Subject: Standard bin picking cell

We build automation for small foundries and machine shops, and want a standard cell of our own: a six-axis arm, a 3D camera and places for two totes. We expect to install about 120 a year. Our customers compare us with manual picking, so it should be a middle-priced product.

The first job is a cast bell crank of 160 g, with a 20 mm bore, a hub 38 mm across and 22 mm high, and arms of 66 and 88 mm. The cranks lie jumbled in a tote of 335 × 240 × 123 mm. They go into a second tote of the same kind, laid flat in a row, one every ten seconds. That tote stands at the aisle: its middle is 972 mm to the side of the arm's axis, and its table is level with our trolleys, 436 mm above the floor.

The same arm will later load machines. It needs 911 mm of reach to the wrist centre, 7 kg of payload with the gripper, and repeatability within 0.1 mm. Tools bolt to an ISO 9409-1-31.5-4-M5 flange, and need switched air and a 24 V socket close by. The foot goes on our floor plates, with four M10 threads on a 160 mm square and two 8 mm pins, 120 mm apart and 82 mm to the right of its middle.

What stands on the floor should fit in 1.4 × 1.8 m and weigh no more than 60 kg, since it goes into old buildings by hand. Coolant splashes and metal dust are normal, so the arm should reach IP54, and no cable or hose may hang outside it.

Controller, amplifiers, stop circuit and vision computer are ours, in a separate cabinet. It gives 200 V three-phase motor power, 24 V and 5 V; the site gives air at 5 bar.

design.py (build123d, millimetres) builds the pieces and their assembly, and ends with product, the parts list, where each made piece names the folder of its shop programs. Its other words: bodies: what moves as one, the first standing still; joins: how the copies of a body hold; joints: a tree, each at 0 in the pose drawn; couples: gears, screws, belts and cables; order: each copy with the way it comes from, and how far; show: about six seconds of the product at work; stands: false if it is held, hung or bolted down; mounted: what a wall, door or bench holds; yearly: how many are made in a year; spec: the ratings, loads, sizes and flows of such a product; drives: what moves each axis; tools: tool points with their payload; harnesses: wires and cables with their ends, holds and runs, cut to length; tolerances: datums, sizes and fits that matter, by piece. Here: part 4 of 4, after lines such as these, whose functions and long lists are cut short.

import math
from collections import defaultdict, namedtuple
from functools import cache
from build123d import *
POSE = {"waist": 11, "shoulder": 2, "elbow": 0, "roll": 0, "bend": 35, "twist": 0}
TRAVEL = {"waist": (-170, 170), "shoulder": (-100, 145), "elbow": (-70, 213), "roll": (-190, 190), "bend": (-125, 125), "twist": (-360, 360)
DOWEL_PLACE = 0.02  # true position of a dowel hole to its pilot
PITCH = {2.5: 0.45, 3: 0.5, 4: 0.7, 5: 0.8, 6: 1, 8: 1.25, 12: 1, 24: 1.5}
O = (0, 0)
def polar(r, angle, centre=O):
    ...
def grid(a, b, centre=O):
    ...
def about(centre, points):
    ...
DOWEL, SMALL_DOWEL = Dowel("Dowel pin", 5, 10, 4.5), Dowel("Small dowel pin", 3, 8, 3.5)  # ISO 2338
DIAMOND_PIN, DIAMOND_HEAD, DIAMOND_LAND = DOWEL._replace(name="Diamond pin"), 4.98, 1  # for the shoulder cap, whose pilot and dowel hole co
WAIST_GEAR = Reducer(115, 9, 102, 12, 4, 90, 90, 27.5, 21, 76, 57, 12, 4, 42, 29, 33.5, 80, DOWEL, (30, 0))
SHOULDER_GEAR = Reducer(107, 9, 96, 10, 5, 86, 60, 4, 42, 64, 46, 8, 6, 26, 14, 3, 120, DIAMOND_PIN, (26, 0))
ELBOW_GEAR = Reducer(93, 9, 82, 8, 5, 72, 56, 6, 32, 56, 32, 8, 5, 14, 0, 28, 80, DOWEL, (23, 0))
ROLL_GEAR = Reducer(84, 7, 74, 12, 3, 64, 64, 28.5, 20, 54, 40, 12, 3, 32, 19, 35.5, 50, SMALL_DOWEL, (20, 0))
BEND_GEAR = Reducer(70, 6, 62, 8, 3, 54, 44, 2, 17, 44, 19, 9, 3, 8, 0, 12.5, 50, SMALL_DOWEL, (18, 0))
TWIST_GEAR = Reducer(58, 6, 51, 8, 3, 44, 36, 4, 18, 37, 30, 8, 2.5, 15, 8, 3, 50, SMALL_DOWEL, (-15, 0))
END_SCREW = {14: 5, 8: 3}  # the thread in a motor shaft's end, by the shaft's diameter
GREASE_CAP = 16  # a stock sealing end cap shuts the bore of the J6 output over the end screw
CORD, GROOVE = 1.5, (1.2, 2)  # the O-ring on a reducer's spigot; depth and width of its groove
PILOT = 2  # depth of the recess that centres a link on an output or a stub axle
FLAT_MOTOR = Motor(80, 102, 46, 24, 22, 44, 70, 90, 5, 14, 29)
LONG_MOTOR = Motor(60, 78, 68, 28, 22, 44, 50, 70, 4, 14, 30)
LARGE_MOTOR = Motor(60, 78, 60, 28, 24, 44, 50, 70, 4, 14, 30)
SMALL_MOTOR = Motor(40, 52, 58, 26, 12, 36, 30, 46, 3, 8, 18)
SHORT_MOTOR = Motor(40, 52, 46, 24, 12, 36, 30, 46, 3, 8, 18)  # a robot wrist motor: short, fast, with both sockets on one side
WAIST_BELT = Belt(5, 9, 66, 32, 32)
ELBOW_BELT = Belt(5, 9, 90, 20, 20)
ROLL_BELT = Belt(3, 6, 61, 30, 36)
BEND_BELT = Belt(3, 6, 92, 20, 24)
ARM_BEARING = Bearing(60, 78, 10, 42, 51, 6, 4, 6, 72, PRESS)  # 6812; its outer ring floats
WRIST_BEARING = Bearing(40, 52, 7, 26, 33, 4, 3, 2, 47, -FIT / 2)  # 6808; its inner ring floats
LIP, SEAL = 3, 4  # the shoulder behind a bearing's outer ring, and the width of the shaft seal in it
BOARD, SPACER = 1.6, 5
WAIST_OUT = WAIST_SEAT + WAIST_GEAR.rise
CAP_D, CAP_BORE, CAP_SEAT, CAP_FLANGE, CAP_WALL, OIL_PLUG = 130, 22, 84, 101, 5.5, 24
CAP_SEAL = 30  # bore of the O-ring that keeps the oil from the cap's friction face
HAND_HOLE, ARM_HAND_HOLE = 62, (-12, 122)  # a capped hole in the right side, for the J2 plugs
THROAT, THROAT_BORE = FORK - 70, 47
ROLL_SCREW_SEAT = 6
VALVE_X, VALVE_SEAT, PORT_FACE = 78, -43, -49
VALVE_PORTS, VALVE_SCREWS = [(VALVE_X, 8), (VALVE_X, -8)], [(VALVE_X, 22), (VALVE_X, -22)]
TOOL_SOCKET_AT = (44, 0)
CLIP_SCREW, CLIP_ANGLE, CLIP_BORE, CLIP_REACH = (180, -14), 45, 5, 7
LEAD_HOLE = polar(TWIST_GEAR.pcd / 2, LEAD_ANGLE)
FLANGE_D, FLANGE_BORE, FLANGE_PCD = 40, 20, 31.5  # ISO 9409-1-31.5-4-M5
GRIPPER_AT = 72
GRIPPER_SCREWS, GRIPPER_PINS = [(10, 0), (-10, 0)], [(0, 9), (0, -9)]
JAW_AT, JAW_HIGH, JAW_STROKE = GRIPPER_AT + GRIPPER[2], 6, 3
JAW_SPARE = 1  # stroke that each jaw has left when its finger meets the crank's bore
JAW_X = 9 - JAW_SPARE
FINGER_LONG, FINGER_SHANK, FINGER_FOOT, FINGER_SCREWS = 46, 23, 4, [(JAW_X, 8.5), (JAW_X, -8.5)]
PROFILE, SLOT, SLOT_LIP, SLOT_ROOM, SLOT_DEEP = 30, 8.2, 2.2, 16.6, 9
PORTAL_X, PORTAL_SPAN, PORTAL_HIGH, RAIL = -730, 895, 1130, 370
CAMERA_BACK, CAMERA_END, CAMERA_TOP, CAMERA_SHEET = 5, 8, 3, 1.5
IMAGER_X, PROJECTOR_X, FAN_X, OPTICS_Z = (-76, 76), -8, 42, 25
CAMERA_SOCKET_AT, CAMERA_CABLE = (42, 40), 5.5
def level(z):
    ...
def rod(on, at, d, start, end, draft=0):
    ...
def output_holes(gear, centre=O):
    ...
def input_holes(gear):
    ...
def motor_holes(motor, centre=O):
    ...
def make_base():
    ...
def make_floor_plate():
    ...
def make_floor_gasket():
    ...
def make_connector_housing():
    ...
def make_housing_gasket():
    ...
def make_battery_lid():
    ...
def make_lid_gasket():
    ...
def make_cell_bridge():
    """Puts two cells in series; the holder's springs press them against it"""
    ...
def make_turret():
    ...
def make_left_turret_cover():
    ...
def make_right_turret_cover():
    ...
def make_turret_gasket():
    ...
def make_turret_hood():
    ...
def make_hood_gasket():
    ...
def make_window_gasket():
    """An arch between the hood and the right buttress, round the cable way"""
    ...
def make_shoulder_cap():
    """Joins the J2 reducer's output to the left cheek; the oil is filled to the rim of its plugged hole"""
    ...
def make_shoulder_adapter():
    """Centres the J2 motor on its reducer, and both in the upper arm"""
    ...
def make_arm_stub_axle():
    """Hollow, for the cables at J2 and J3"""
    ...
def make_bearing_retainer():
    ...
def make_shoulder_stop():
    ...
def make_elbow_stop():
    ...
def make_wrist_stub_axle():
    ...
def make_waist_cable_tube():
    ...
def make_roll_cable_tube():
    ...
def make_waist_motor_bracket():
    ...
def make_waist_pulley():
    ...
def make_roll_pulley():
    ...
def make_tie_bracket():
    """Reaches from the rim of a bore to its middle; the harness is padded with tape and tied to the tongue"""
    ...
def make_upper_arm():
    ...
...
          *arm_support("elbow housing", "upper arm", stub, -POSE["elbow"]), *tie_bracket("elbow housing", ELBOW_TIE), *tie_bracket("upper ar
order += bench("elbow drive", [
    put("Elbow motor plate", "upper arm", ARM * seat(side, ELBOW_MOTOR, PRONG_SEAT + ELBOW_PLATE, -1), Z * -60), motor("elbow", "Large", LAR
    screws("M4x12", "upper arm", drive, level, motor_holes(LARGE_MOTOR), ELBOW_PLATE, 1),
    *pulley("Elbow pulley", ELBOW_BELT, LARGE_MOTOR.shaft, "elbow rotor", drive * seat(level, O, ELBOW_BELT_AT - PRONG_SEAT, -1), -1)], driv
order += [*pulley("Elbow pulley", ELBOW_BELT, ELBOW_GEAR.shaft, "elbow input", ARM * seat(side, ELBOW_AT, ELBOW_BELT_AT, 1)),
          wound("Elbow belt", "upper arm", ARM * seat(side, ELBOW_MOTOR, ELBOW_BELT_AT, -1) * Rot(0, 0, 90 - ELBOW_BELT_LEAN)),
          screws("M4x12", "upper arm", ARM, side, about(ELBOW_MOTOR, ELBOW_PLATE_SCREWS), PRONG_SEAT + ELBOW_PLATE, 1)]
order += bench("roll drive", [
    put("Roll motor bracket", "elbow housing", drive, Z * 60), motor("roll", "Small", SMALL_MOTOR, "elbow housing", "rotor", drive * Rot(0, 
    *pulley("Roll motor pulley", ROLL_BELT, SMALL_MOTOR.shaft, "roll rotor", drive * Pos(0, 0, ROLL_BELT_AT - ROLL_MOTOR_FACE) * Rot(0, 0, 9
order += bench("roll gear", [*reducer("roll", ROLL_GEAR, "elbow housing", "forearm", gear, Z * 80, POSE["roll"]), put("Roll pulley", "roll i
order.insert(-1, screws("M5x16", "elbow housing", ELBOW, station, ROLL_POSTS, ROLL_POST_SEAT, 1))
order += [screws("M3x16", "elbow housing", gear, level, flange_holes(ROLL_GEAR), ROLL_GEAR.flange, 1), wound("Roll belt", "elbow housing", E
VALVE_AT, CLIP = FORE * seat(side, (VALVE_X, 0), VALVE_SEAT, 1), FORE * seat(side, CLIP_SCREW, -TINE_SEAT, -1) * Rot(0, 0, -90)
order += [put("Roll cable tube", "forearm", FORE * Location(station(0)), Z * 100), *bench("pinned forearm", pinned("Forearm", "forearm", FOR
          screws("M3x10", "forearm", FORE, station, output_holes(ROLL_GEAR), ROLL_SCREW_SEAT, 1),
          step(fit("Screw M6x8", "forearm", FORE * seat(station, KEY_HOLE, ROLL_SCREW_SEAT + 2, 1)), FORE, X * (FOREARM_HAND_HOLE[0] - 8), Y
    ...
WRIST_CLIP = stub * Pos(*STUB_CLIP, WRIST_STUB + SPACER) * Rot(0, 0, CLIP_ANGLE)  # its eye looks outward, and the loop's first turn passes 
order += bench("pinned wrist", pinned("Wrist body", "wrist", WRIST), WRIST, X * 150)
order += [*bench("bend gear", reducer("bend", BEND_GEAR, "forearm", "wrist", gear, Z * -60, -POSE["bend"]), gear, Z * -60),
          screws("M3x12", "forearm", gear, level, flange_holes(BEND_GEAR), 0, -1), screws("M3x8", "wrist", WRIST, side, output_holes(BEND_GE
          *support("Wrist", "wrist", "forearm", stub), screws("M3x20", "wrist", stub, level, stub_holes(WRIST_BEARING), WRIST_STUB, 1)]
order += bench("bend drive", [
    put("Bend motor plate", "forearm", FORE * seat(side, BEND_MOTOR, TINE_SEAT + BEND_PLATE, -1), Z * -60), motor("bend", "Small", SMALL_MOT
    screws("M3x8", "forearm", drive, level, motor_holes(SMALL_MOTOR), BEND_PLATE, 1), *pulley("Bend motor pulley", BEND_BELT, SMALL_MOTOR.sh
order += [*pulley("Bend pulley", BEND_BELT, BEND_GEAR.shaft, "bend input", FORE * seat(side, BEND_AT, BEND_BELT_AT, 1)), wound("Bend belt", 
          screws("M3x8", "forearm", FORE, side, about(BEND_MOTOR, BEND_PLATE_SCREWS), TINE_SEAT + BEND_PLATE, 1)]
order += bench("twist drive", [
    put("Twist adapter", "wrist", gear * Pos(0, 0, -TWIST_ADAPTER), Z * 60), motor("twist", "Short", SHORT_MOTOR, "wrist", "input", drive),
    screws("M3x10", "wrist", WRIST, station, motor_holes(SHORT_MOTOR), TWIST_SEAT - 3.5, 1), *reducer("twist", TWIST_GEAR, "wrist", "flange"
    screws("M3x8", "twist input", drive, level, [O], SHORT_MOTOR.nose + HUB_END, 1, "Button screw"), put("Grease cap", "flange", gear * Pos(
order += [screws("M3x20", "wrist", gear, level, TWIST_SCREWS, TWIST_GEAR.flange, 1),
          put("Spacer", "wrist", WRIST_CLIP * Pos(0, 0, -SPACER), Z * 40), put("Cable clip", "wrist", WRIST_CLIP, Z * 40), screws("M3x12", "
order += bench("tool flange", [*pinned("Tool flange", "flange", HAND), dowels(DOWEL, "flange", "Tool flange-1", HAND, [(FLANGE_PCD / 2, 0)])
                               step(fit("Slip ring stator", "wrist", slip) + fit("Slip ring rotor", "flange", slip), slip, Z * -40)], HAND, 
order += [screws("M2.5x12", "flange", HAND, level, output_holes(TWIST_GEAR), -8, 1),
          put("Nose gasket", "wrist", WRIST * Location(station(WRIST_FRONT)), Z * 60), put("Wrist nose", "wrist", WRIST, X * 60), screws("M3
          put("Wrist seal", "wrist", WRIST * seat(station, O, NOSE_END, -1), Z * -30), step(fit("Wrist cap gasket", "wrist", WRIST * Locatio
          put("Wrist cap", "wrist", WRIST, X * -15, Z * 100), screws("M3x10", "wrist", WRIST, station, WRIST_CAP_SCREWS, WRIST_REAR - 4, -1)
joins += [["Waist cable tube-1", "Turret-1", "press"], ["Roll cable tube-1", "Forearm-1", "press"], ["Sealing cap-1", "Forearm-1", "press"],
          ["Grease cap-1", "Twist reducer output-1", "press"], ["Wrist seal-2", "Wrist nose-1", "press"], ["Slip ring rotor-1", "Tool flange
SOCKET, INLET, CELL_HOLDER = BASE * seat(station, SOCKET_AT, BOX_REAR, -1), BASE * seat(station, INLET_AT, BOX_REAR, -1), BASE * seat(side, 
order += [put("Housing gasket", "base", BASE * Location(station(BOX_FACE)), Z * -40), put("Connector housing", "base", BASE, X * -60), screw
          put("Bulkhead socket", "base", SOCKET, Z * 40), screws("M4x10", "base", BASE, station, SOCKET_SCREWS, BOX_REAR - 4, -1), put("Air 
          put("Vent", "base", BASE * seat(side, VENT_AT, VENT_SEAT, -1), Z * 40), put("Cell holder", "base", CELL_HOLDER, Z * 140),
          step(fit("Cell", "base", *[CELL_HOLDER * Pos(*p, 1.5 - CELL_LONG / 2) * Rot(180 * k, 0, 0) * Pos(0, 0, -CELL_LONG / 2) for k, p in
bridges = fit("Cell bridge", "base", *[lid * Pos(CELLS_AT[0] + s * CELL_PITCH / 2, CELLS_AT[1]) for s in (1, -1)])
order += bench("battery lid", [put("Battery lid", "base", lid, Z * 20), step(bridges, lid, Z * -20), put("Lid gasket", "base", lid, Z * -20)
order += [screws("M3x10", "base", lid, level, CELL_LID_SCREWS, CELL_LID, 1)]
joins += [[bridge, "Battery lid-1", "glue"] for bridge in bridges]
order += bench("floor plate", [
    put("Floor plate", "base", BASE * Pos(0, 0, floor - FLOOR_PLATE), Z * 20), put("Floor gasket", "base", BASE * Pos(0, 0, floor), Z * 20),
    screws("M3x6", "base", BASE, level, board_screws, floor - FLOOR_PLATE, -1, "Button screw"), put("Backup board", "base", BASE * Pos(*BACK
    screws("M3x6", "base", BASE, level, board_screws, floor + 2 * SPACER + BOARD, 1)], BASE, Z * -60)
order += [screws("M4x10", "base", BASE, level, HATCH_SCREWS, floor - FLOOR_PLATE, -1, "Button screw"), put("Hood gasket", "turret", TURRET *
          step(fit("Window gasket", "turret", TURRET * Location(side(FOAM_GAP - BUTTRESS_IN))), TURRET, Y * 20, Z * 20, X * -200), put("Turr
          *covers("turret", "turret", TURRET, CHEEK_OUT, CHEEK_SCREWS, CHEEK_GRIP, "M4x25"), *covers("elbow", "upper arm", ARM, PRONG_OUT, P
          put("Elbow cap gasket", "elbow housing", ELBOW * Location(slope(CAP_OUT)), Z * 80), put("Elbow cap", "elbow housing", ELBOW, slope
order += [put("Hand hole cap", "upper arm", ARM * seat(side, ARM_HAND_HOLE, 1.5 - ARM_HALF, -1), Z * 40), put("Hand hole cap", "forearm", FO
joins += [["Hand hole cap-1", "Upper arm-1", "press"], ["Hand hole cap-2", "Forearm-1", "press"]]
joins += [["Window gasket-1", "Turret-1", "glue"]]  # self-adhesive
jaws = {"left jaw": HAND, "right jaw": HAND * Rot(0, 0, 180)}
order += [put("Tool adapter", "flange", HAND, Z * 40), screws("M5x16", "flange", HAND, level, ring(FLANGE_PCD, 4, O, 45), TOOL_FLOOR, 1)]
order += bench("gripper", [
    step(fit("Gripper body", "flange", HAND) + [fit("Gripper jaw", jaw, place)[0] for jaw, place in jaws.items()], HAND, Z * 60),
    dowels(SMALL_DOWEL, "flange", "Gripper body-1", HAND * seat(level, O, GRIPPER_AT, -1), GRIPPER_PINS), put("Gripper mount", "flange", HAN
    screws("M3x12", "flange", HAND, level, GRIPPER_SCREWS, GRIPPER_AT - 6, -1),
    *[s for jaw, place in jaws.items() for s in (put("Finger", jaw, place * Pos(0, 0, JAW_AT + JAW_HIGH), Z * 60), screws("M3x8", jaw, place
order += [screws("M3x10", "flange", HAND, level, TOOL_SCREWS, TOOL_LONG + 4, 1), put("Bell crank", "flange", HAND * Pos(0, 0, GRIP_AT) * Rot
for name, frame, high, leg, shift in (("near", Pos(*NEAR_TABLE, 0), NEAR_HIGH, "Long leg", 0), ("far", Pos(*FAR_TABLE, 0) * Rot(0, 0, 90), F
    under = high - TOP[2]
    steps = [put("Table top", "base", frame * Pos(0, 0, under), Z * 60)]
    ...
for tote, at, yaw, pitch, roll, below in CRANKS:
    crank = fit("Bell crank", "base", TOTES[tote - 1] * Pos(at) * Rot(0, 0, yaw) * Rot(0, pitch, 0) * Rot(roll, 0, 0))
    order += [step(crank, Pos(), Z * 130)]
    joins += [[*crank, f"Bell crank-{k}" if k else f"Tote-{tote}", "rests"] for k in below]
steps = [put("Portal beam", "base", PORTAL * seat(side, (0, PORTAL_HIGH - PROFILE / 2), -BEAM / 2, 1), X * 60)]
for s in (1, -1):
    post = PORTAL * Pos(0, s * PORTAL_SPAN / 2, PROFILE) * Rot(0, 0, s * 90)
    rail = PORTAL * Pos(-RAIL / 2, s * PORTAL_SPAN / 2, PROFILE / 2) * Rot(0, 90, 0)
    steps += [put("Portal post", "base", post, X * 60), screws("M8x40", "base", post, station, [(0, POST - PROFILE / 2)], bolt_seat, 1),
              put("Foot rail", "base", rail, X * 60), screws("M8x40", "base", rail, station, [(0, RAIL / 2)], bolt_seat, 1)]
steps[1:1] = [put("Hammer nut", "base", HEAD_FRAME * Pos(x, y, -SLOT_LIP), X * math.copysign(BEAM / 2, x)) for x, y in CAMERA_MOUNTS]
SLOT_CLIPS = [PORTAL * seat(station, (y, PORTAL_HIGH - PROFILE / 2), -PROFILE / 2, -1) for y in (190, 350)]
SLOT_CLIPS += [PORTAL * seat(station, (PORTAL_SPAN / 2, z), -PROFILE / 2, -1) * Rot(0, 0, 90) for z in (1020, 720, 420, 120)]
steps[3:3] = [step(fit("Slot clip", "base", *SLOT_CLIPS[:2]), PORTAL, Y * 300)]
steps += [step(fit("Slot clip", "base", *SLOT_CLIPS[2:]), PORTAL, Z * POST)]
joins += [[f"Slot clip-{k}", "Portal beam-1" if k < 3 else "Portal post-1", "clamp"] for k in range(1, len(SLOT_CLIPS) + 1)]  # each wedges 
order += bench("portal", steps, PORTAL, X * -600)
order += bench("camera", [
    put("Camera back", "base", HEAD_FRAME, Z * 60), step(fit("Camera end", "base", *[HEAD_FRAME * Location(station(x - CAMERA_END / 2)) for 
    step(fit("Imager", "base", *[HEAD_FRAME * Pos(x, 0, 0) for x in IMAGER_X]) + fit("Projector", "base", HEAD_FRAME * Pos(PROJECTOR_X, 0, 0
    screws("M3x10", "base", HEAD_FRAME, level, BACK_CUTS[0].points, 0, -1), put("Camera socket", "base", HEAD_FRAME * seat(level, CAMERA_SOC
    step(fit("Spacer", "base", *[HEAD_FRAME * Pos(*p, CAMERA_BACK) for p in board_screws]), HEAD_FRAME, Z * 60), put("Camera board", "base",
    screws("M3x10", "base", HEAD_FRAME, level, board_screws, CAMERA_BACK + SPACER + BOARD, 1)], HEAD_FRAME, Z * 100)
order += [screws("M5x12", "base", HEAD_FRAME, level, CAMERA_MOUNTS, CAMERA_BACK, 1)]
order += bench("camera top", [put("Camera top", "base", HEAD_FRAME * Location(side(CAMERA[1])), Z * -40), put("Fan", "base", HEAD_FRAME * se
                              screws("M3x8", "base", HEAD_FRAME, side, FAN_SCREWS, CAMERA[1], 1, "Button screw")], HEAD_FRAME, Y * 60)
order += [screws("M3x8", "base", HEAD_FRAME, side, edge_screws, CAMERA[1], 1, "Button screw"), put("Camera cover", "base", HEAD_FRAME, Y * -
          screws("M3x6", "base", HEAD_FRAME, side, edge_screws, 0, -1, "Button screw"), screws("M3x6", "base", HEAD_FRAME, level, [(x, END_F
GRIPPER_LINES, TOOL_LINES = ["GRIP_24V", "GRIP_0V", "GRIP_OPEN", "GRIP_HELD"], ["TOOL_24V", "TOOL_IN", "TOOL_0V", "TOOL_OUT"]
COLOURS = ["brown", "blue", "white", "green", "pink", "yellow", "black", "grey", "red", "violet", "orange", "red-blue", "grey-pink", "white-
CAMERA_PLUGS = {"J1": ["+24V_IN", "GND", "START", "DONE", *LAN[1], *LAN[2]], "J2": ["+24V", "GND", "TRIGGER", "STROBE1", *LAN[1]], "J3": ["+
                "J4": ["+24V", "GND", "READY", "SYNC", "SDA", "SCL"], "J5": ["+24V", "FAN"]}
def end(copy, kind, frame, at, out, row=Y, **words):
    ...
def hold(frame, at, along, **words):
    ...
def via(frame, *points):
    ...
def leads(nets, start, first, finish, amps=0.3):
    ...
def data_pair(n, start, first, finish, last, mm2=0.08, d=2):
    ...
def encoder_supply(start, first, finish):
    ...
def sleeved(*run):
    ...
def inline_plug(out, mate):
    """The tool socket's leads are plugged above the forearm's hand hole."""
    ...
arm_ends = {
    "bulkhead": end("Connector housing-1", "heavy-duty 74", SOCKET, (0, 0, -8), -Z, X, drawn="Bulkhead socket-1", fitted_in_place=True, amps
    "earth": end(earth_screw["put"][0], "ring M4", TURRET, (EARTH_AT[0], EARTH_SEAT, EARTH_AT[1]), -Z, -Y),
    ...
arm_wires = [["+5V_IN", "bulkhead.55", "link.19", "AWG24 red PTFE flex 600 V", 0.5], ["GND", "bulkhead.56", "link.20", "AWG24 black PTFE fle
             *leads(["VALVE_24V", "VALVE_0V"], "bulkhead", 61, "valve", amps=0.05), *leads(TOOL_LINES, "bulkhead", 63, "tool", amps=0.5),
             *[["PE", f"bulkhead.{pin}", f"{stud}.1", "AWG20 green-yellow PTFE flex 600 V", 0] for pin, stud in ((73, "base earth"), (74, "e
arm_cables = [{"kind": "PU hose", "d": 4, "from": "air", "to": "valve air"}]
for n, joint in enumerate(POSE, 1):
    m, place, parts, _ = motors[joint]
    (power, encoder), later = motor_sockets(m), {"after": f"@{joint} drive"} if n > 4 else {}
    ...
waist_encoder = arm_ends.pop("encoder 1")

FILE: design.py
TIES = [("base", BASE_TIE, 7), ("cheek", CHEEK_TIE, 7), ("shoulder", SHOULDER_TIE, 15), ("elbow", ELBOW_TIE, 19), ("prong", PRONG_TIE, 7)]  # and how far along its tongue each lies

harnesses = [
    {"name": "Arm", "after": "Tool socket-1", "ends": arm_ends, "wires": arm_wires, "cables": arm_cables,
     "holds": {**{name: hold(frame, (ARM_BEARING.pcd / 2, 0, -deep), Z, tie=f"Tie bracket-{k}") for k, (name, frame, deep) in enumerate(TIES, 1)},
               "forearm": hold(FORE, (ROLL_SCREW_SEAT + 7, 0, -1.5), X, tie="Roll cable tube-1"),
               **{name: hold(frame, (CLIP_REACH, 0, CLIP_BORE / 2 + 1), Y, by=f"Cable clip-{k}", after=f"Cable clip-{k}") for k, (name, frame) in enumerate((("tine", CLIP), ("wrist", WRIST_CLIP)), 1)},
               "fork 0": hold(BASE, (-168, -12, 48), X), "fork 1": hold(BASE, (-56, -50, 46), X), "fork 2": hold(ARM, (0, -46, 48), Z), "fork 3": hold(ARM, (-16, -38, 180), Z),
               "fork 5": hold(FORE, (85, 12, 2), X)},
     "runs": [["bulkhead", 45, "fork 0"], ["air", 62, "fork 0"], ["bulkhead", 115, *via(BASE, (-182, -12, 28), (-156, -8, 24)), "base earth"], sleeved("fork 0", 130, *via(BASE, (-138, -32, 47), (-115, -50, 46)), "fork 1"),
              ["fork 1", 80, *via(BASE, (-24, -22, 40)), "motor 1"], ["fork 1", 130, *via(BASE, (-8, -45, 54), (8, -24, 58)), "link"], ["fork 1", 105, *via(BASE, (-15, -25, 58)), "base"],
              ["encoders", 120, *via(BASE, (0, 14, 55)), "base"],
              sleeved("base", 325, *via(TURRET, (0, 0, 150), (0, 0, 188), (-4, 16, 214), (-26, 30, 214), (-54, 20, 208), (-54, -8, 208), (-26, -20, 212), (-2, -42, 215)), "cheek"),  # J1: it twists along the axis
              sleeved("cheek", 270, *via(TURRET, (4, -110, 226), (20, -124, 268), (44, -112, 318)), "shoulder"), ["cheek", 65, *via(TURRET, (-8, -90, 217), (-24, -84, 230)), "earth"],  # J2
              sleeved("shoulder", 63, *via(ARM, (0, -52, 18)), "fork 2"), ["fork 2", 70, *via(ARM, (0, -26, 68)), "motor 2"], ["fork 2", 80, *via(ARM, (12, -38, 66)), "encoder 2"], sleeved("fork 2", 140, "fork 3"),
              ["fork 3", 55, "motor 3"], ["fork 3", 65, "encoder 3"], sleeved("fork 3", 70, *via(ARM, (-21, -41, 220)), "prong"),
              sleeved("prong", 288, *via(ARM, (-18, -92, 262), (-8, -96, 410)), "elbow"),  # J3
              ["elbow", 95, *via(ELBOW, (10, -28, 20), (24, -12, 40)), "motor 4"], ["elbow", 85, *via(ELBOW, (0, -26, 14), (8, -10, 32)), "encoder 4"],
              sleeved("elbow", 368, *via(ELBOW, (22, -30, 6), (42, -28, 45), (48, 0, 68), (54, 28, 48), (62, 10, 24), (76, -10, 30), (100, 0, 35), (170, 0, 35)), "forearm"),  # J4, with one coil round the axis
              ["forearm", 85, *via(FORE, (32, 20, -8), (42, 32, -22)), "tool"], ["forearm", 90, *via(FORE, (64, 2, -7)), "valve air"], ["forearm", 85, *via(FORE, (66, -4, 9)), "valve"], ["forearm", 80, "fork 5"],
              ["fork 5", 98, *via(FORE, (112, -6, 26), (132, -28, 34)), "motor 5"], ["fork 5", 105, *via(FORE, (108, -12, 22), (126, -28, 32), (135, -44, 35)), "encoder 5"],
              sleeved("fork 5", 128, *via(FORE, (113, -10, -24), (140, -33, -24.5), (160, -42, -23)), "tine"),
              sleeved("tine", 350, *via(FORE, (210, -47, -24), (244, -48, -29), (272, -48, 0), (238, -50, 33), (198, -55, 2), (216, -56, -26), (246, -56, -24)), "wrist"),  # J5: a coil that winds and unwinds round the axis
              ["wrist", 50, *via(WRIST, (6, -54, 19), (2, -47, 6)), "motor 6"], ["wrist", 68, *via(WRIST, (2, -56, 23), (-8, -53, 13), (-6, -42, 2)), "encoder 6"],
              {"via": ["wrist", 132, *via(WRIST, (4, -54, 20), (-3, -48, 9), (0, -29, 8), (4, -22, 18), (12, -10, 25), (28, *LEAD_HOLE), (50, *LEAD_HOLE)), "slip ring"], "cover": "shrink"}]},
    {"name": "Waist encoder", "after": "Tool socket-1", "ends": {"board": {"board": "Backup board-1", "ref": "J4"}, "encoder": waist_encoder},
     "runs": [["board", 135, *via(BASE, (10, -30, 46), (-14, -26, 32), (-38, -6, 26)), "encoder"]], "wires": encoder_supply("board", 4, "encoder"), "cables": [data_pair(1, "board", 1, "encoder", 1)]},
    {"name": "Tool socket", "after": "Tool socket-1", "wires": leads(TOOL_LINES, "plug", 1, "socket", amps=0.5), "runs": [["socket", 60, "plug"]],
     "ends": {"socket": end("Tool socket-1", "lead", FORE, (TOOL_SOCKET_AT[0], PORT_FACE + 9, 0), Y, X, pitch=1.6), "plug": inline_plug(-Y, "Arm.tool")}},
    {"name": "Cells", "after": "Cell holder-1", "ends": {"holder": end("Cell holder-1", "lead", CELL_HOLDER, (0, 0, -52.5), -Z, pitch=2), "board": {"board": "Backup board-1", "ref": "J3"}},
     "runs": [{"via": ["holder", 305, *via(BASE, (-165, 28, 90), (-136, 33, 80), (-112, 49, 66), (-30, 50, 52), (28, 25, 55)), "board"], "cover": "twisted"}],
     "wires": [["CELLS", "holder.1", "board.1", "AWG24 red", 0.03], ["GND", "holder.2", "board.2", "AWG24 black", 0.03]]},
    {"name": "Gripper", "after": "Tool adapter-1",
     "ends": {"ring": end("Slip ring rotor-1", "lead", HAND, (0, FLANGE_D / 2, SLIP_RING_AT), -Y, X, pitch=0.8), "gripper": end("Gripper body-1", "JST GH 4", HAND, (0, 0, GRIPPER_AT), -Z, X, fitted_in_place=True)},
     "runs": [["ring", 130, *via(HAND, (0, 2, -2), (0, -4, 12), (12, 0, 24), (0, 13, 32), (-10, 0, 42)), "gripper"]], "wires": leads(GRIPPER_LINES, "ring", 1, "gripper")},
    {"name": "Portal", "ends": {"camera": end("Camera socket-1", "M12 12", HEAD_FRAME, (*CAMERA_SOCKET_AT, -11), -Z, Y, exit=heading(HEAD_FRAME, X)),
                                "cabinet": {"by": "open", "at": point(PORTAL, -RAIL / 2, PORTAL_SPAN / 2, PROFILE - 5), "out": heading(PORTAL, X)}},
     "holds": {f"clip {k}": hold(place, (0, 0, -4), X, by=f"Slot clip-{k}") for k, place in enumerate(SLOT_CLIPS, 1)},
     "runs": [["camera", 168, *via(PORTAL, (-24, 128, PORTAL_HIGH - PROFILE / 2)), "clip 1", 160, "clip 2", 160, *via(PORTAL, (-21, BEAM / 2 + 2, POST + 2)), "clip 3", 300, "clip 4", 300, "clip 5", 300, "clip 6", 230, "cabinet"]],  # in the rear slots
     "cables": [{"kind": "6x2x0.14 screened twisted pair cable", "d": CAMERA_CABLE, "from": "cabinet", "to": "camera",
                 "cores": [[net, str(pin), str(pin), COLOURS[pin - 1], 0.75 if pin < 3 else 0.02] for pin, net in enumerate(CAMERA_PLUGS["J1"], 1)]}]},
]
for ref, name, far, long, way in (
        ("J1", "Camera socket", end("Camera socket-1", "solder", HEAD_FRAME, (*CAMERA_SOCKET_AT, 9), Z, X, pitch=0.9), 90, [(-6, 52, 27), (34, 42, 28)]),
        ("J2", "Left imager", end("Imager-1", "JST GH 8", HEAD_FRAME, (IMAGER_X[0], IMAGER_TOP, OPTICS_Z + 8), Y, X), 60, [(-60, 62, 36)]),
        ("J3", "Right imager", end("Imager-2", "JST GH 8", HEAD_FRAME, (IMAGER_X[1], IMAGER_TOP, OPTICS_Z + 8), Y, X), 100, [(22, 62, 36), (62, 60, 35)]),
        ("J4", "Projector", end("Projector-1", "JST GH 6", HEAD_FRAME, (PROJECTOR_X, PROJECTOR_TOP, OPTICS_Z + 8), Y, X), 80, [(-44, 68, 36), (-18, 58, 36)]),
        ("J5", "Fan", end("Fan-1", "lead", HEAD_FRAME, (FAN_X - 15, CAMERA_WALL - 7, 36), -X, pitch=1), 40, [])):
    harnesses.append({"name": name, "after": "@camera top", "ends": {"board": {"board": "Camera board-1", "ref": ref}, "unit": far},
                      "runs": [{"via": ["board", long, *via(HEAD_FRAME, *way), "unit"], "cover": "twisted"}], "wires": leads(CAMERA_PLUGS[ref], "board", 1, "unit", {"J1": 0.75, "J4": 0.5}.get(ref, 0.1))})


def copies(name, piece):
    return [place * piece for place in places[name]]


if __name__ == "__main__":
    assembly = Compound(children=[
        *copies("Base", make_base()),  # Base
        *copies("Waist reducer", make_reducer_housing(WAIST_GEAR)),  # Waist reducer
        *copies("Waist reducer output", make_reducer_output(WAIST_GEAR)),  # Waist reducer output
        *copies("Waist wave generator", make_wave_generator(WAIST_GEAR)),  # Waist wave generator
        *copies("Waist O-ring", make_o_ring(WAIST_GEAR)),  # Waist O-ring
        *copies("Waist pulley", make_waist_pulley()),  # Waist pulley
        *copies("Screw M3x16", make_cap_screw(3, 16)),  # Screw M3x16
        *copies("Screw M4x16", make_cap_screw(4, 16)),  # Screw M4x16
        *copies("Waist motor bracket", make_waist_motor_bracket()),  # Waist motor bracket
        *copies("Flat motor stator", make_motor_stator(FLAT_MOTOR)),  # Flat motor stator
        *copies("Flat motor brake", make_motor_brake(FLAT_MOTOR)),  # Flat motor brake
        *copies("Flat motor encoder", make_motor_encoder(FLAT_MOTOR)),  # Flat motor encoder
        *copies("Flat motor rotor", make_motor_rotor(FLAT_MOTOR)),  # Flat motor rotor
        *copies("Screw M5x12", make_cap_screw(5, 12)),  # Screw M5x12
        *copies("Waist motor pulley", make_pulley(WAIST_BELT, WAIST_BELT.driver, FLAT_MOTOR.shaft)),  # Waist motor pulley
        *copies("Set screw M4x5", make_set_screw(4, 5)),  # Set screw M4x5
        *copies("Tie bracket", make_tie_bracket()),  # Tie bracket
        *copies("Screw M3x6", make_cap_screw(3, 6)),  # Screw M3x6
        *copies("Waist belt", make_belt(WAIST_BELT)),  # Waist belt
        *copies("Sealing washer", sleeve(5.3, 16, 1)),  # Sealing washer
        *copies("Screw M5x16", make_cap_screw(5, 16)),  # Screw M5x16
        *copies("Waist cable tube", make_waist_cable_tube()),  # Waist cable tube
        *copies("Turret", make_turret()),  # Turret
        *copies("Screw M4x6", make_cap_screw(4, 6)),  # Screw M4x6
        *copies("Upper arm", make_upper_arm()),  # Upper arm
        *copies("Shoulder adapter", make_shoulder_adapter()),  # Shoulder adapter
        *copies("Long motor stator", make_motor_stator(LONG_MOTOR)),  # Long motor stator
        *copies("Long motor brake", make_motor_brake(LONG_MOTOR)),  # Long motor brake
        *copies("Long motor encoder", make_motor_encoder(LONG_MOTOR)),  # Long motor encoder
        *copies("Long motor rotor", make_motor_rotor(LONG_MOTOR)),  # Long motor rotor
        *copies("Screw M4x10", make_cap_screw(4, 10)),  # Screw M4x10
        *copies("Shoulder reducer", make_reducer_housing(SHOULDER_GEAR)),  # Shoulder reducer
        *copies("Shoulder reducer output", make_reducer_output(SHOULDER_GEAR)),  # Shoulder reducer output
        *copies("Shoulder wave generator", make_wave_generator(SHOULDER_GEAR, LONG_MOTOR)),  # Shoulder wave generator
        *copies("Shoulder O-ring", make_o_ring(SHOULDER_GEAR)),  # Shoulder O-ring
        *copies("Screw M5x35", make_cap_screw(5, 35)),  # Screw M5x35
        *copies("Shoulder cap", make_shoulder_cap()),  # Shoulder cap
        *copies("Cap O-ring", make_cap_o_ring()),  # Cap O-ring
        *copies("Screw M5x25", make_cap_screw(5, 25)),  # Screw M5x25
        *copies("Screw M6x16", make_cap_screw(6, 16)),  # Screw M6x16
        *copies("Arm seal", make_shaft_seal(ARM_BEARING)),  # Arm seal
        *copies("Arm stub axle", make_arm_stub_axle()),  # Arm stub axle
        *copies("Arm bearing outer ring", make_outer_ring(ARM_BEARING)),  # Arm bearing outer ring
        *copies("Arm bearing inner ring", make_inner_ring(ARM_BEARING)),  # Arm bearing inner ring
        *copies("Bearing retainer", make_bearing_retainer()),  # Bearing retainer
        *copies("Oil plug", make_oil_plug()),  # Oil plug
        *copies("Button screw M4x10", make_button_screw(4, 10)),  # Button screw M4x10
        *copies("Screw M4x20", make_cap_screw(4, 20)),  # Screw M4x20
        *copies("Shoulder stop", make_shoulder_stop()),  # Shoulder stop
        *copies("Screw M4x30", make_cap_screw(4, 30)),  # Screw M4x30
        *copies("Screw M5x20", make_cap_screw(5, 20)),  # Screw M5x20
        *copies("Elbow housing", make_elbow_housing()),  # Elbow housing
        *copies("Elbow reducer", make_reducer_housing(ELBOW_GEAR)),  # Elbow reducer
        *copies("Elbow reducer output", make_reducer_output(ELBOW_GEAR)),  # Elbow reducer output
        *copies("Elbow wave generator", make_wave_generator(ELBOW_GEAR)),  # Elbow wave generator
        *copies("Elbow O-ring", make_o_ring(ELBOW_GEAR)),  # Elbow O-ring
        *copies("Elbow stop", make_elbow_stop()),  # Elbow stop
        *copies("Elbow motor plate", make_elbow_motor_plate()),  # Elbow motor plate
        *copies("Large motor stator", make_motor_stator(LARGE_MOTOR)),  # Large motor stator
        *copies("Large motor brake", make_motor_brake(LARGE_MOTOR)),  # Large motor brake
        *copies("Large motor encoder", make_motor_encoder(LARGE_MOTOR)),  # Large motor encoder
        *copies("Large motor rotor", make_motor_rotor(LARGE_MOTOR)),  # Large motor rotor
        *copies("Screw M4x12", make_cap_screw(4, 12)),  # Screw M4x12
        *copies("Elbow pulley", make_pulley(ELBOW_BELT, ELBOW_BELT.driver, LARGE_MOTOR.shaft, [1])),  # Elbow pulley
        *copies("Elbow belt", make_belt(ELBOW_BELT)),  # Elbow belt

        *copies("Roll motor bracket", make_roll_motor_bracket()),  # Roll motor bracket
        *copies("Small motor stator", make_motor_stator(SMALL_MOTOR)),  # Small motor stator
        *copies("Small motor brake", make_motor_brake(SMALL_MOTOR)),  # Small motor brake
        *copies("Small motor encoder", make_motor_encoder(SMALL_MOTOR)),  # Small motor encoder
        *copies("Small motor rotor", make_motor_rotor(SMALL_MOTOR)),  # Small motor rotor
        *copies("Screw M3x8", make_cap_screw(3, 8)),  # Screw M3x8
        *copies("Roll motor pulley", make_pulley(ROLL_BELT, ROLL_BELT.driver, SMALL_MOTOR.shaft)),  # Roll motor pulley
        *copies("Set screw M3x5", make_set_screw(3, 5)),  # Set screw M3x5
        *copies("Roll reducer", make_reducer_housing(ROLL_GEAR)),  # Roll reducer
        *copies("Roll reducer output", make_reducer_output(ROLL_GEAR)),  # Roll reducer output
        *copies("Roll wave generator", make_wave_generator(ROLL_GEAR)),  # Roll wave generator
        *copies("Roll O-ring", make_o_ring(ROLL_GEAR)),  # Roll O-ring
        *copies("Roll pulley", make_roll_pulley()),  # Roll pulley
        *copies("Screw M3x12", make_cap_screw(3, 12)),  # Screw M3x12
        *copies("Roll belt", make_belt(ROLL_BELT)),  # Roll belt
        *copies("Roll cable tube", make_roll_cable_tube()),  # Roll cable tube
        *copies("Forearm", make_forearm()),  # Forearm
        *copies("Screw M3x10", make_cap_screw(3, 10)),  # Screw M3x10
        *copies("Valve", make_valve()),  # Valve
        *copies("Button screw M3x10", make_button_screw(3, 10)),  # Button screw M3x10
        *copies("Air outlet", make_air_outlet()),  # Air outlet
        *copies("Tool socket", make_round_socket()),  # Tool socket
        *copies("Sealing cap", make_sealing_cap(THROAT_BORE)),  # Sealing cap
        *copies("Hand hole cap", make_sealing_cap(HAND_HOLE)),  # Hand hole cap
        *copies("Screw M6x8", make_cap_screw(6, 8)),  # Screw M6x8
        *copies("Cable clip", make_cable_clip()),  # Cable clip
        *copies("Wrist body", make_wrist_body()),  # Wrist body
        *copies("Bend reducer", make_reducer_housing(BEND_GEAR)),  # Bend reducer
        *copies("Bend reducer output", make_reducer_output(BEND_GEAR)),  # Bend reducer output
        *copies("Bend wave generator", make_wave_generator(BEND_GEAR)),  # Bend wave generator
        *copies("Bend O-ring", make_o_ring(BEND_GEAR)),  # Bend O-ring
        *copies("Wrist seal", make_shaft_seal(WRIST_BEARING)),  # Wrist seal
        *copies("Wrist stub axle", make_wrist_stub_axle()),  # Wrist stub axle
        *copies("Wrist bearing outer ring", make_outer_ring(WRIST_BEARING)),  # Wrist bearing outer ring
        *copies("Wrist bearing inner ring", make_inner_ring(WRIST_BEARING)),  # Wrist bearing inner ring
        *copies("Screw M3x20", make_cap_screw(3, 20)),  # Screw M3x20
        *copies("Bend motor plate", make_bend_motor_plate()),  # Bend motor plate
        *copies("Bend motor pulley", make_pulley(BEND_BELT, BEND_BELT.driver, SMALL_MOTOR.shaft)),  # Bend motor pulley
        *copies("Bend pulley", make_pulley(BEND_BELT, BEND_BELT.driven, BEND_GEAR.shaft, [-1])),  # Bend pulley
        *copies("Bend belt", make_belt(BEND_BELT)),  # Bend belt
        *copies("Twist adapter", make_twist_adapter()),  # Twist adapter
        *copies("Short motor stator", make_motor_stator(SHORT_MOTOR)),  # Short motor stator
        *copies("Short motor brake", make_motor_brake(SHORT_MOTOR)),  # Short motor brake
        *copies("Short motor encoder", make_motor_encoder(SHORT_MOTOR)),  # Short motor encoder
        *copies("Short motor rotor", make_motor_rotor(SHORT_MOTOR)),  # Short motor rotor
        *copies("Twist reducer", make_reducer_housing(TWIST_GEAR)),  # Twist reducer
        *copies("Twist reducer output", make_reducer_output(TWIST_GEAR)),  # Twist reducer output
        *copies("Twist wave generator", make_wave_generator(TWIST_GEAR, SHORT_MOTOR)),  # Twist wave generator
        *copies("Twist O-ring", make_o_ring(TWIST_GEAR)),  # Twist O-ring
        *copies("Grease cap", make_sealing_cap(GREASE_CAP)),  # Grease cap
        *copies("Tool flange", make_tool_flange()),  # Tool flange
        *copies("Screw M2.5x12", make_cap_screw(2.5, 12)),  # Screw M2.5x12
        *copies("Slip ring stator", make_slip_ring_stator()),  # Slip ring stator
        *copies("Slip ring rotor", make_slip_ring_rotor()),  # Slip ring rotor
        *copies("Nose gasket", make_nose_gasket()),  # Nose gasket
        *copies("Wrist nose", make_wrist_nose()),  # Wrist nose
        *copies("Wrist cap gasket", make_wrist_cap_gasket()),  # Wrist cap gasket
        *copies("Wrist cap", make_wrist_cap()),  # Wrist cap
        *copies("Housing gasket", make_housing_gasket()),  # Housing gasket
        *copies("Connector housing", make_connector_housing()),  # Connector housing
        *copies("Bulkhead socket", make_bulkhead_socket()),  # Bulkhead socket
        *copies("Air inlet", make_air_inlet()),  # Air inlet
        *copies("Vent", make_vent()),  # Vent
        *copies("Cell holder", make_cell_holder()),  # Cell holder
        *copies("Cell", make_cell()),  # Cell
        *copies("Cell bridge", make_cell_bridge()),  # Cell bridge
        *copies("Battery lid", make_battery_lid()),  # Battery lid
        *copies("Lid gasket", make_lid_gasket()),  # Lid gasket
        *copies("Floor plate", make_floor_plate()),  # Floor plate
        *copies("Floor gasket", make_floor_gasket()),  # Floor gasket
        *copies("Standoff", hexagon(5.5, 0, 2 * SPACER) - rod(level, O, 3, 0, 2 * SPACER)),  # Standoff
        *copies("Button screw M3x6", make_button_screw(3, 6)),  # Button screw M3x6
        *copies("Backup board", make_backup_board()),  # Backup board
        *copies("Hood gasket", make_hood_gasket()),  # Hood gasket
        *copies("Window gasket", make_window_gasket()),  # Window gasket
        *copies("Turret hood", make_turret_hood()),  # Turret hood
        *copies("Turret gasket", make_turret_gasket()),  # Turret gasket
        *copies("Left turret cover", make_left_turret_cover()),  # Left turret cover
        *copies("Screw M4x25", make_cap_screw(4, 25)),  # Screw M4x25
        *copies("Right turret cover", make_right_turret_cover()),  # Right turret cover
        *copies("Elbow gasket", make_elbow_gasket()),  # Elbow gasket
        *copies("Left elbow cover", make_left_elbow_cover()),  # Left elbow cover
        *copies("Screw M3x25", make_cap_screw(3, 25)),  # Screw M3x25
        *copies("Right elbow cover", make_right_elbow_cover()),  # Right elbow cover
        *copies("Forearm gasket", make_forearm_gasket()),  # Forearm gasket
        *copies("Left forearm cover", make_left_forearm_cover()),  # Left forearm cover
        *copies("Right forearm cover", make_right_forearm_cover()),  # Right forearm cover
        *copies("Elbow cap gasket", make_elbow_cap_gasket()),  # Elbow cap gasket
        *copies("Elbow cap", make_elbow_cap()),  # Elbow cap
        *copies("Dowel pin", make_dowel(DOWEL)),  # Dowel pin
        *copies("Small dowel pin", make_dowel(SMALL_DOWEL)),  # Small dowel pin
        *copies("Diamond pin", make_diamond_pin()),  # Diamond pin
        *copies("Tool adapter", make_tool_adapter()),  # Tool adapter
        *copies("Gripper body", make_gripper_body()),  # Gripper body
        *copies("Gripper jaw", make_gripper_jaw()),  # Gripper jaw
        *copies("Gripper mount", make_gripper_mount()),  # Gripper mount
        *copies("Finger", make_finger()),  # Finger
        *copies("Bell crank", make_bell_crank()),  # Bell crank
        *copies("Table top", make_table_top()),  # Table top
        *copies("Foot bar", make_foot_bar()),  # Foot bar
        *copies("Long leg", make_long_leg()),  # Long leg
        *copies("Head bar", make_head_bar()),  # Head bar
        *copies("Wood screw 5x18", make_button_screw(5, 18)),  # Wood screw 5x18
        *copies("Tote", make_tote()),  # Tote
        *copies("Short leg", make_short_leg()),  # Short leg
        *copies("Portal beam", make_portal_beam()),  # Portal beam
        *copies("Portal post", make_portal_post()),  # Portal post
        *copies("Screw M8x40", make_cap_screw(8, 40)),  # Screw M8x40
        *copies("Foot rail", make_foot_rail()),  # Foot rail
        *copies("Hammer nut", make_hammer_nut()),  # Hammer nut
        *copies("Slot clip", make_slot_clip()),  # Slot clip
        *copies("Camera back", make_camera_back()),  # Camera back
        *copies("Camera end", make_camera_end()),  # Camera end
        *copies("Imager", make_imager()),  # Imager
        *copies("Projector", make_projector()),  # Projector
        *copies("Camera socket", make_round_socket()),  # Camera socket
        *copies("Spacer", sleeve(3.2, 6, SPACER)),  # Spacer
        *copies("Camera board", make_camera_board()),  # Camera board
        *copies("Camera top", make_camera_top()),  # Camera top
        *copies("Fan", make_fan()),  # Fan
        *copies("Button screw M3x8", make_button_screw(3, 8)),  # Button screw M3x8
        *copies("Camera cover", make_camera_cover()),  # Camera cover
    ])

YELLOW, PALE, GREY = "#e8e412 paint", "#d8d8da paint", "#98989a paint"


def made(material, finish, *names):
    return {name: {"folder": name.lower().replace(" ", "_"), "material": material, "finish": finish} for name in names}


def bought(name, material, finish, grams, threads=()):
    return {"bought": name, "material": material, "finish": finish, "grams": grams, **({"threads": list(threads)} if threads else {})}


def threads(points, m, start, end, male=False):
    return [{"male": male, "d": m, "pitch": PITCH[m], "from": [*p, start], "to": [*p, end]} for p in points]


def reducer_pieces(joint, g, kind, grams):
    name = f"strain wave reducer, {kind}, with crossed roller bearing and seals"
    return {f"{joint} reducer": bought(name, "alloy steel", "grey steel", grams[0]),
            f"{joint} reducer output": bought(name, "bearing steel", "bright steel", grams[1], threads(output_holes(g), g.out_m, g.rise, g.rise - 2 * g.out_m)),
            f"{joint} wave generator": bought(name, "alloy steel", "bright steel", grams[2], threads(input_holes(g), 3, -g.tail, 6.4 - g.tail) * ("hollow" in kind)),
            f"{joint} O-ring": {"bought": f"O-ring {sealed_spigot(g)[0] - 2 * CORD:g} x {CORD}, NBR 70", "material": "rubber NBR", "finish": "black rubber"}}


def motor_pieces(size, m, rating, grams):
    name = f"AC servo motor 200 V, frame {m.frame}, {rating}, with 24 V spring brake and absolute encoder"
    return {f"{size} motor stator": bought(name, "aluminium and laminated steel", "black paint", grams[0], threads(motor_holes(m), m.m, 0, -2 * m.m)), f"{size} motor brake": bought(name, "steel", "zinc steel", grams[1]),
            f"{size} motor encoder": bought(name, "PBT-GF30", "#c0281e plastic", grams[2]),
            f"{size} motor rotor": bought(name, "steel with magnets", "bright steel", grams[3], threads([O], END_SCREW[m.shaft], m.nose, m.nose - 2.5 * END_SCREW[m.shaft]) * (m in (LONG_MOTOR, SHORT_MOTOR)))}


def pulley_piece(b, teeth, bore, grams):
    m, z = pulley_screw(b)
    thread = {"male": False, "d": m, "pitch": PITCH[m], "from": [bore / 2, 0, z], "to": [bore / 2 + 4, 0, z]}
    return bought(f"timing pulley HTD {b.pitch}M, {teeth} teeth, {b.width} mm belt, bore {bore}", "aluminium 6061", "aluminium", grams, [thread])


def belt_piece(b, grams):
    return {**bought(f"timing belt round-tooth {b.pitch} mm, {b.width} wide, endless, {b.pitch * b.teeth} long, {b.teeth} teeth", "rubber", "black rubber", grams), "flexible": True}


def bearing_pieces(name, b, grams):
    rings = {f"{name} bearing {part} ring": bought(f"thin section ball bearing {b.bore} x {b.od} x {b.width}, sealed both sides", "bearing steel", "ground steel", grams / 2) for part in ("outer", "inner")}
    return {**rings, f"{name} seal": {"bought": f"radial shaft seal {b.bore} x {b.seal} x {SEAL}, NBR", "material": "rubber NBR", "finish": "black rubber"}}


GRIPPER_NAME = "parallel gripper with servo motor 24 V 0.3 A, rack and pinion, 3 mm a jaw, 70 N, with jaw sensing"
SLIP_RING_NAME = "flat slip ring, bore 40, 4 ways, 24 V 2 A"
pieces = {
    # The castings come from the foundry in the T6 temper.
    **made("aluminium A356", GREY, "Base", "Connector housing"), **made("aluminium A356", YELLOW, "Turret", "Forearm"), **made("aluminium A356", PALE, "Upper arm", "Elbow housing", "Wrist body"),
    **made("PA12", YELLOW, "Left turret cover", "Right turret cover", "Turret hood", "Left forearm cover", "Right forearm cover"),
    **made("PA12", PALE, "Left elbow cover", "Right elbow cover", "Elbow cap", "Wrist cap", "Wrist nose"), **made("PA12", GREY, "Battery lid"),
    **made("rubber NBR", "black rubber", "Floor gasket", "Housing gasket"), **made("mild steel S235", "nickel", "Cell bridge"),
    **made("foam", "light grey rubber", "Turret gasket", "Elbow gasket", "Forearm gasket", "Hood gasket", "Window gasket", "Elbow cap gasket", "Wrist cap gasket", "Nose gasket", "Lid gasket"),  # closed-cell EPDM
    **made("stainless steel 304", "stainless steel", "Floor plate", "Tie bracket", "Bearing retainer"), **made("stainless steel 303", "stainless steel", "Tool flange"),
    **made("aluminium 6061-T6", "aluminium", "Shoulder cap", "Shoulder adapter", "Twist adapter", "Waist motor bracket", "Elbow motor plate", "Roll motor bracket", "Bend motor plate", "Waist pulley", "Roll pulley", "Tool adapter", "Gripper mount", "Camera back"),
    **made("aluminium 7075-T6", "aluminium", "Arm stub axle", "Wrist stub axle"),
    **made("rubber NBR", "light grey rubber", "Shoulder stop", "Elbow stop"),  # 90 Shore A
    **made("acetal (POM)", "white plastic", "Waist cable tube", "Roll cable tube"), **made("brass C360", "brass", "Finger"),
    **made("plywood", "#3c3c3e paint", "Table top"), **made("mild steel S235", "#b4b4b4 paint", "Long leg", "Short leg", "Foot bar", "Head bar"),
    **made("aluminium 6063-T6", "aluminium", "Portal post", "Portal beam", "Foot rail"),
    **made("aluminium 6061-T6", "#d29a5c paint", "Camera end"), **made("aluminium 6061-T6", "#c4f2f4 paint", "Camera top"), **made("aluminium 5052-H32", PALE, "Camera cover"),
    **made("FR4", "green", "Camera board", "Backup board"),
    **reducer_pieces("Waist", WAIST_GEAR, "hollow unit 25, 80 to 1, 87 N m mean, bore 29", (1600, 320, 120)), **reducer_pieces("Shoulder", SHOULDER_GEAR, "high-torque unit 25, 120 to 1, 140 N m mean, oil-filled for 7500 rpm", (930, 490, 80)),
    **reducer_pieces("Elbow", ELBOW_GEAR, "high-torque unit 20, 80 to 1, 61 N m mean", (620, 320, 40)), **reducer_pieces("Roll", ROLL_GEAR, "hollow unit 17, 50 to 1, 26 N m mean, bore 19", (735, 178, 87)),
    **reducer_pieces("Bend", BEND_GEAR, "flat unit 17, 50 to 1, 18 N m mean", (235, 127, 7)), **reducer_pieces("Twist", TWIST_GEAR, "high-torque unit 14, 50 to 1, 9 N m mean", (162, 86, 16)),
    **motor_pieces("Flat", FLAT_MOTOR, "400 W, 1.27 N m, 6000 rpm", (1000, 500, 50, 350)), **motor_pieces("Large", LARGE_MOTOR, "400 W, 1.27 N m, 6000 rpm", (820, 380, 50, 300)),
    **motor_pieces("Long", LONG_MOTOR, "500 W, 1.59 N m, 6500 rpm", (930, 380, 50, 330)),
    **motor_pieces("Small", SMALL_MOTOR, "125 W, 0.4 N m, 6000 rpm", (320, 160, 20, 100)), **motor_pieces("Short", SHORT_MOTOR, "100 W, 0.28 N m, 8500 rpm", (240, 140, 20, 80)),
    "Waist motor pulley": pulley_piece(WAIST_BELT, WAIST_BELT.driver, FLAT_MOTOR.shaft, 70), "Elbow pulley": pulley_piece(ELBOW_BELT, ELBOW_BELT.driver, LARGE_MOTOR.shaft, 27),
    "Roll motor pulley": pulley_piece(ROLL_BELT, ROLL_BELT.driver, SMALL_MOTOR.shaft, 15), "Bend motor pulley": pulley_piece(BEND_BELT, BEND_BELT.driver, SMALL_MOTOR.shaft, 6),
    "Bend pulley": pulley_piece(BEND_BELT, BEND_BELT.driven, BEND_GEAR.shaft, 9),
    "Waist belt": belt_piece(WAIST_BELT, 11), "Elbow belt": belt_piece(ELBOW_BELT, 15), "Roll belt": belt_piece(ROLL_BELT, 2.5), "Bend belt": belt_piece(BEND_BELT, 3.6),
    **bearing_pieces("Arm", ARM_BEARING, 104), **bearing_pieces("Wrist", WRIST_BEARING, 33),
    "Slip ring stator": bought(SLIP_RING_NAME, "PBT-GF30", "black plastic", 10), "Slip ring rotor": bought(SLIP_RING_NAME, "PBT-GF30", "brass", 10),
    "Gripper body": bought(GRIPPER_NAME, "aluminium", "black paint", 120, threads(GRIPPER_SCREWS, 3, GRIPPER_AT, GRIPPER_AT + 7)),
    "Gripper jaw": bought(GRIPPER_NAME, "hardened steel", "blackened steel", 15, threads(FINGER_SCREWS, 3, JAW_AT + JAW_HIGH, JAW_AT + 1)),
    "Valve": bought("miniature pneumatic solenoid valve 5/2, M5, 24 V DC 1 W", "aluminium", "light grey plastic", 55, threads(about((-VALVE_X, 0), VALVE_PORTS), 5, 0, 6) + threads(about((-VALVE_X, 0), VALVE_SCREWS), 3, 0, 6)),
    "Air outlet": bought("push-in pneumatic fitting M5, 4 mm tube, self-sealing", "brass", "nickel", 5, threads([O], 5, 0, -4, True)),
    "Air inlet": bought("push-in bulkhead union M12 x 1, 4 mm tube", "brass", "nickel", 14, threads([O], 12, 0, -14, True)),
    "Tool socket": bought("circular connector M12 A, 4 pins, panel, 4 A, with leads", "brass", "nickel", 12, threads([O], 12, 0, -9, True)),
    "Camera socket": bought("circular connector M12 A, 12 pins, panel, 30 V, 1.5 A", "brass", "nickel", 12, threads([O], 12, 0, -9, True)),
    "Bulkhead socket": bought("heavy-duty modular bulkhead socket, size 10 B, earthed frame, power module 36 x 10 A 400 V, signal module of 36 contacts", "aluminium", "dark grey paint", 170),
    "Oil plug": bought(f"screw plug DIN 908 M{OIL_PLUG} x {PITCH[OIL_PLUG]} with sealing ring", "aluminium", "aluminium", 22, threads([O], OIL_PLUG, 0, -14, True)),
    "Cap O-ring": {"bought": f"O-ring {CAP_SEAL} x {CORD}, NBR 70", "material": "rubber NBR", "finish": "black rubber"},
    "Grease cap": bought(f"sealing end cap {GREASE_CAP} x 4, NBR on steel", "rubber NBR", "black rubber", 1.2),
    "Hand hole cap": bought(f"sealing end cap {HAND_HOLE} x 4, NBR on steel", "rubber NBR", "black rubber", 13),
    "Sealing cap": bought(f"sealing end cap {THROAT_BORE} x 4, NBR on steel", "rubber NBR", "black rubber", 8), "Cable clip": bought(f"P-clip for a {CLIP_BORE} mm cable, M3", "PA6", "white plastic", 0.3),
    "Cell holder": bought("sealed panel battery holder 4 x AA, 6 V, with contact springs and leads", "ABS", "black plastic", 22), "Cell": {"bought": "CELL AA"},
    **{pin.name: {"bought": f"ISO2338 {pin.d}x{pin.long}"} for pin in (DOWEL, SMALL_DOWEL)},
    "Diamond pin": bought("diamond locating pin, shank 5 m6, head 4.98, 10 long", "hardened steel", "ground steel", 1.3),
    "Standoff": bought("hexagon standoff M3 x 10, tapped through", "brass", "brass", 1.6, threads([O], 3, 0, 2 * SPACER)), "Spacer": bought("spacer sleeve 3.2 x 6 x 5", "aluminium", "aluminium", 0.3),
    "Imager": bought("machine vision camera 29 x 29 with 6 mm lens, 1.6 MP, 100BASE-TX, 24 V 2 W", "aluminium", "dark grey paint", 75, threads(about((-IMAGER_X[0], 0), OPTICS_SCREWS[:2]), 3, CAMERA_BACK, CAMERA_BACK + 6)),
    "Projector": bought("micromirror fringe projector module, 24 V 12 W", "aluminium", "black paint", 150, threads(about((-IMAGER_X[0], 0), OPTICS_SCREWS[:2]), 3, CAMERA_BACK, CAMERA_BACK + 6)),
    "Fan": bought("axial fan 30 x 30 x 10, 24 V 1 W", "PBT-GF30", "black plastic", 8, threads(grid(24, 24), 3, 0, 10)),
    "Vent": bought("pneumatic breather M12 x 1 with check diaphragm", "brass", "nickel", 8, threads([O], 12, 0, -5, True)),
    "Sealing washer": bought("bonded sealing washer M5, 5.3 x 16 x 1", "steel", "zinc steel", 1.3), "Slot clip": bought("cable clip for slot 8", "PA6", "black plastic", 0.4),
    "Hammer nut": bought("hammer nut for profile 30, slot 8, M5, steel", "steel", "zinc steel", 3.5, threads([O], 5, 1.6, -4.2)),
    "Wood screw 5x18": bought("pan-head wood screw 5 x 18", "steel", "zinc steel", 3, [{"male": True, "d": 5, "pitch": -2.2, "from": [0, 0, 0], "to": [0, 0, -18]}]),
    "Tote": bought("stacking tote 335 x 240 x 123, polypropylene", "PP", "#6656c4 plastic", 560),
    "Bell crank": {**bought("workpiece: the customer's bell crank", "aluminium", "#ececec paint", 160), "prop": True},
    **{name: {"bought": f"{standard} {name.split()[-1]}"} for name in places for kind, standard in (("Screw", "ISO4762"), ("Button screw", "ISO7380"), ("Set screw", "ISO4026")) if name.startswith(kind)},
}

# Each axis: its two links, frame and axis; its reducer and belt; the link that carries the motor; rated and peak N m, degrees a second.
# Rated is the lesser of the reducer's mean torque and three quarters of the motor's torque times the ratio; peak is the reducer's.
# The ranges are the controller's; just beyond them J1 meets its lugs, and J2 and J3 their rubber stops.
AXES = {
    "waist": ("base", "turret", TURRET, Z, WAIST_GEAR, ("Waist pulley-1", "Waist motor pulley-1"), "base", 76, 137, 370),
    "shoulder": ("turret", "upper arm", ARM, Y, SHOULDER_GEAR, None, "upper arm", 140, 217, 310),
    "elbow": ("upper arm", "elbow housing", ELBOW, -Y, ELBOW_GEAR, ("Elbow pulley-2", "Elbow pulley-1"), "upper arm", 61, 96, 410),
    "roll": ("elbow housing", "forearm", FORE, X, ROLL_GEAR, ("Roll pulley-1", "Roll motor pulley-1"), "elbow housing", 18, 34, 550),
    "bend": ("forearm", "wrist", WRIST, Y, BEND_GEAR, ("Bend pulley-1", "Bend motor pulley-1"), "forearm", 18, 23, 545),
    "twist": ("wrist", "flange", HAND, Z, TWIST_GEAR, None, "wrist", 9, 23, 1000),
}
joints, couples, drives = [], [], []
for name, (on, moves, frame, axis, g, wheels, carrier, rated, peak, speed) in AXES.items():
    title, way = name.capitalize(), heading(frame, axis)
    joints += [{"name": name, "type": "hinge", "on": on, "moves": moves, "at": point(frame, 0, 0, WAIST_OUT * (name == "waist")), "axis": way, "range": [end - POSE[name] for end in TRAVEL[name]]},
               {"name": f"{name} input", "type": "hinge", "on": carrier, "moves": f"{name} input", "at": point(places[f"{title} reducer"][0], 0, 0, 0), "axis": way}]
    couples += [{"follows": f"{name} input", "drive": name, "ratio": -g.ratio if carrier == on else g.ratio, "between": [f"{title} wave generator-1", f"{title} reducer output-1"], "unit": True}]
    if wheels:
        joints += [{"name": f"{name} rotor", "type": "hinge", "on": carrier, "moves": f"{name} rotor", "at": point(motors[name][1], 0, 0, 0), "axis": way}]
        couples += [{"follows": f"{name} rotor", "drive": f"{name} input", "between": list(wheels), "belt": f"{title} belt-1"}]
    drives += [{"joint": name, "by": [motors[name][2][0], motors[name][3]], "rated": rated, "peak": peak, "speed": speed, "brake": True}]
for k, (jaw, place) in enumerate(jaws.items()):
    joints += [{"name": jaw, "type": "slide", "on": "flange", "moves": jaw, "at": point(place, JAW_X, 0, JAW_AT - 6), "axis": heading(place, X), "range": [JAW_SPARE - JAW_STROKE, JAW_SPARE]}]
    drives += [{"joint": jaw, "by": ["Gripper body-1", f"Gripper jaw-{k + 1}"], "rated": 35, "peak": 35, "speed": 40}]

# The arm dips into the far tote with its fingers shut, spreads them in a crank's bore, turns the crank under the camera and swings to the near tote.
# That tote lies at the edge of its reach: the tool leans, sets the crank's eye on the floor beside the row, and lets the crank settle.
SHUT, GRIPPING = ({jaw: at for jaw in jaws} for at in (JAW_SPARE - JAW_STROKE, 0))
CYCLE = [(1, {"waist": 0, "shoulder": 31, "elbow": 27, "bend": 86, **SHUT}),
         (0.2, GRIPPING),
         (0.7, {"shoulder": 2, "elbow": 2, "bend": 55}),
         (1, {"shoulder": -4, "elbow": -7, "roll": 90, "bend": -10, "twist": 160}),
         (1.5, {"waist": 93.4, "shoulder": -2, "elbow": 15, "roll": 0, "bend": 77, "twist": 331}),
         (1, {"shoulder": 48, "elbow": 74, "bend": 70}),
         (0.7, {"shoulder": 61.2, "elbow": 79, "bend": 81.5}),
         (0.2, SHUT)]


def dowel_tolerance(g, on, face, way):
    """Datum A is the face that lies on the output, B its pilot; the dowel hole is placed from them."""
    frame, r = seat(on, O, face, way), g.out_d / 2
    pilot, hole = point(frame, *polar(r, 225), PILOT / 2), point(frame, *g.dowel_at, -PILOT)
    return {"datums": [point(frame, *polar(r - 1, 225), 0), pilot], "features": [{"at": at, "size": "H7", "position": DOWEL_PLACE} for at in (pilot, hole)]}


product = {
    "name": "Vision-guided bin picking cell",
    "yearly": 120,
    "pieces": pieces,
    "bodies": dict(bodies),
    "joins": joins,
    "tolerances": {piece: dowel_tolerance(*face) for piece, face in OUTPUT_FACES.items() if face[0].dowel != DIAMOND_PIN},
    "joints": joints,
    "couples": couples,
    "drives": drives,
    "tools": [{"on": "Tool flange-1", "at": point(HAND, 0, 0, 0), "payload_kg": 7}],
    "harnesses": harnesses,
    "order": order,
    "show": [{"move": {joint: to - POSE.get(joint, 0) for joint, to in move.items()}, "seconds": seconds} for seconds, move in CYCLE],
    "stands": False,  # anchored to the floor inside the site's fence; anchors and fence are left out
    "mounted": ["Base-1", "Foot rail-1", "Foot rail-2", *[f"Foot bar-{k}" for k in range(1, 5)]],
    "spec": {"grams": 51000,  # the arm's 30 kg, and an estimate of 21 kg for gripper, tables, totes, workpieces, portal and camera
             "mates": [["Tool flange-1", f"PCD {FLANGE_PCD}"]],
             "flows": [{"of": "air", "bar": 5, "in": point(INLET, 0, 0, 7), "out": point(VALVE_AT, *VALVE_HOSE, 12), "bore": 2}]},
}
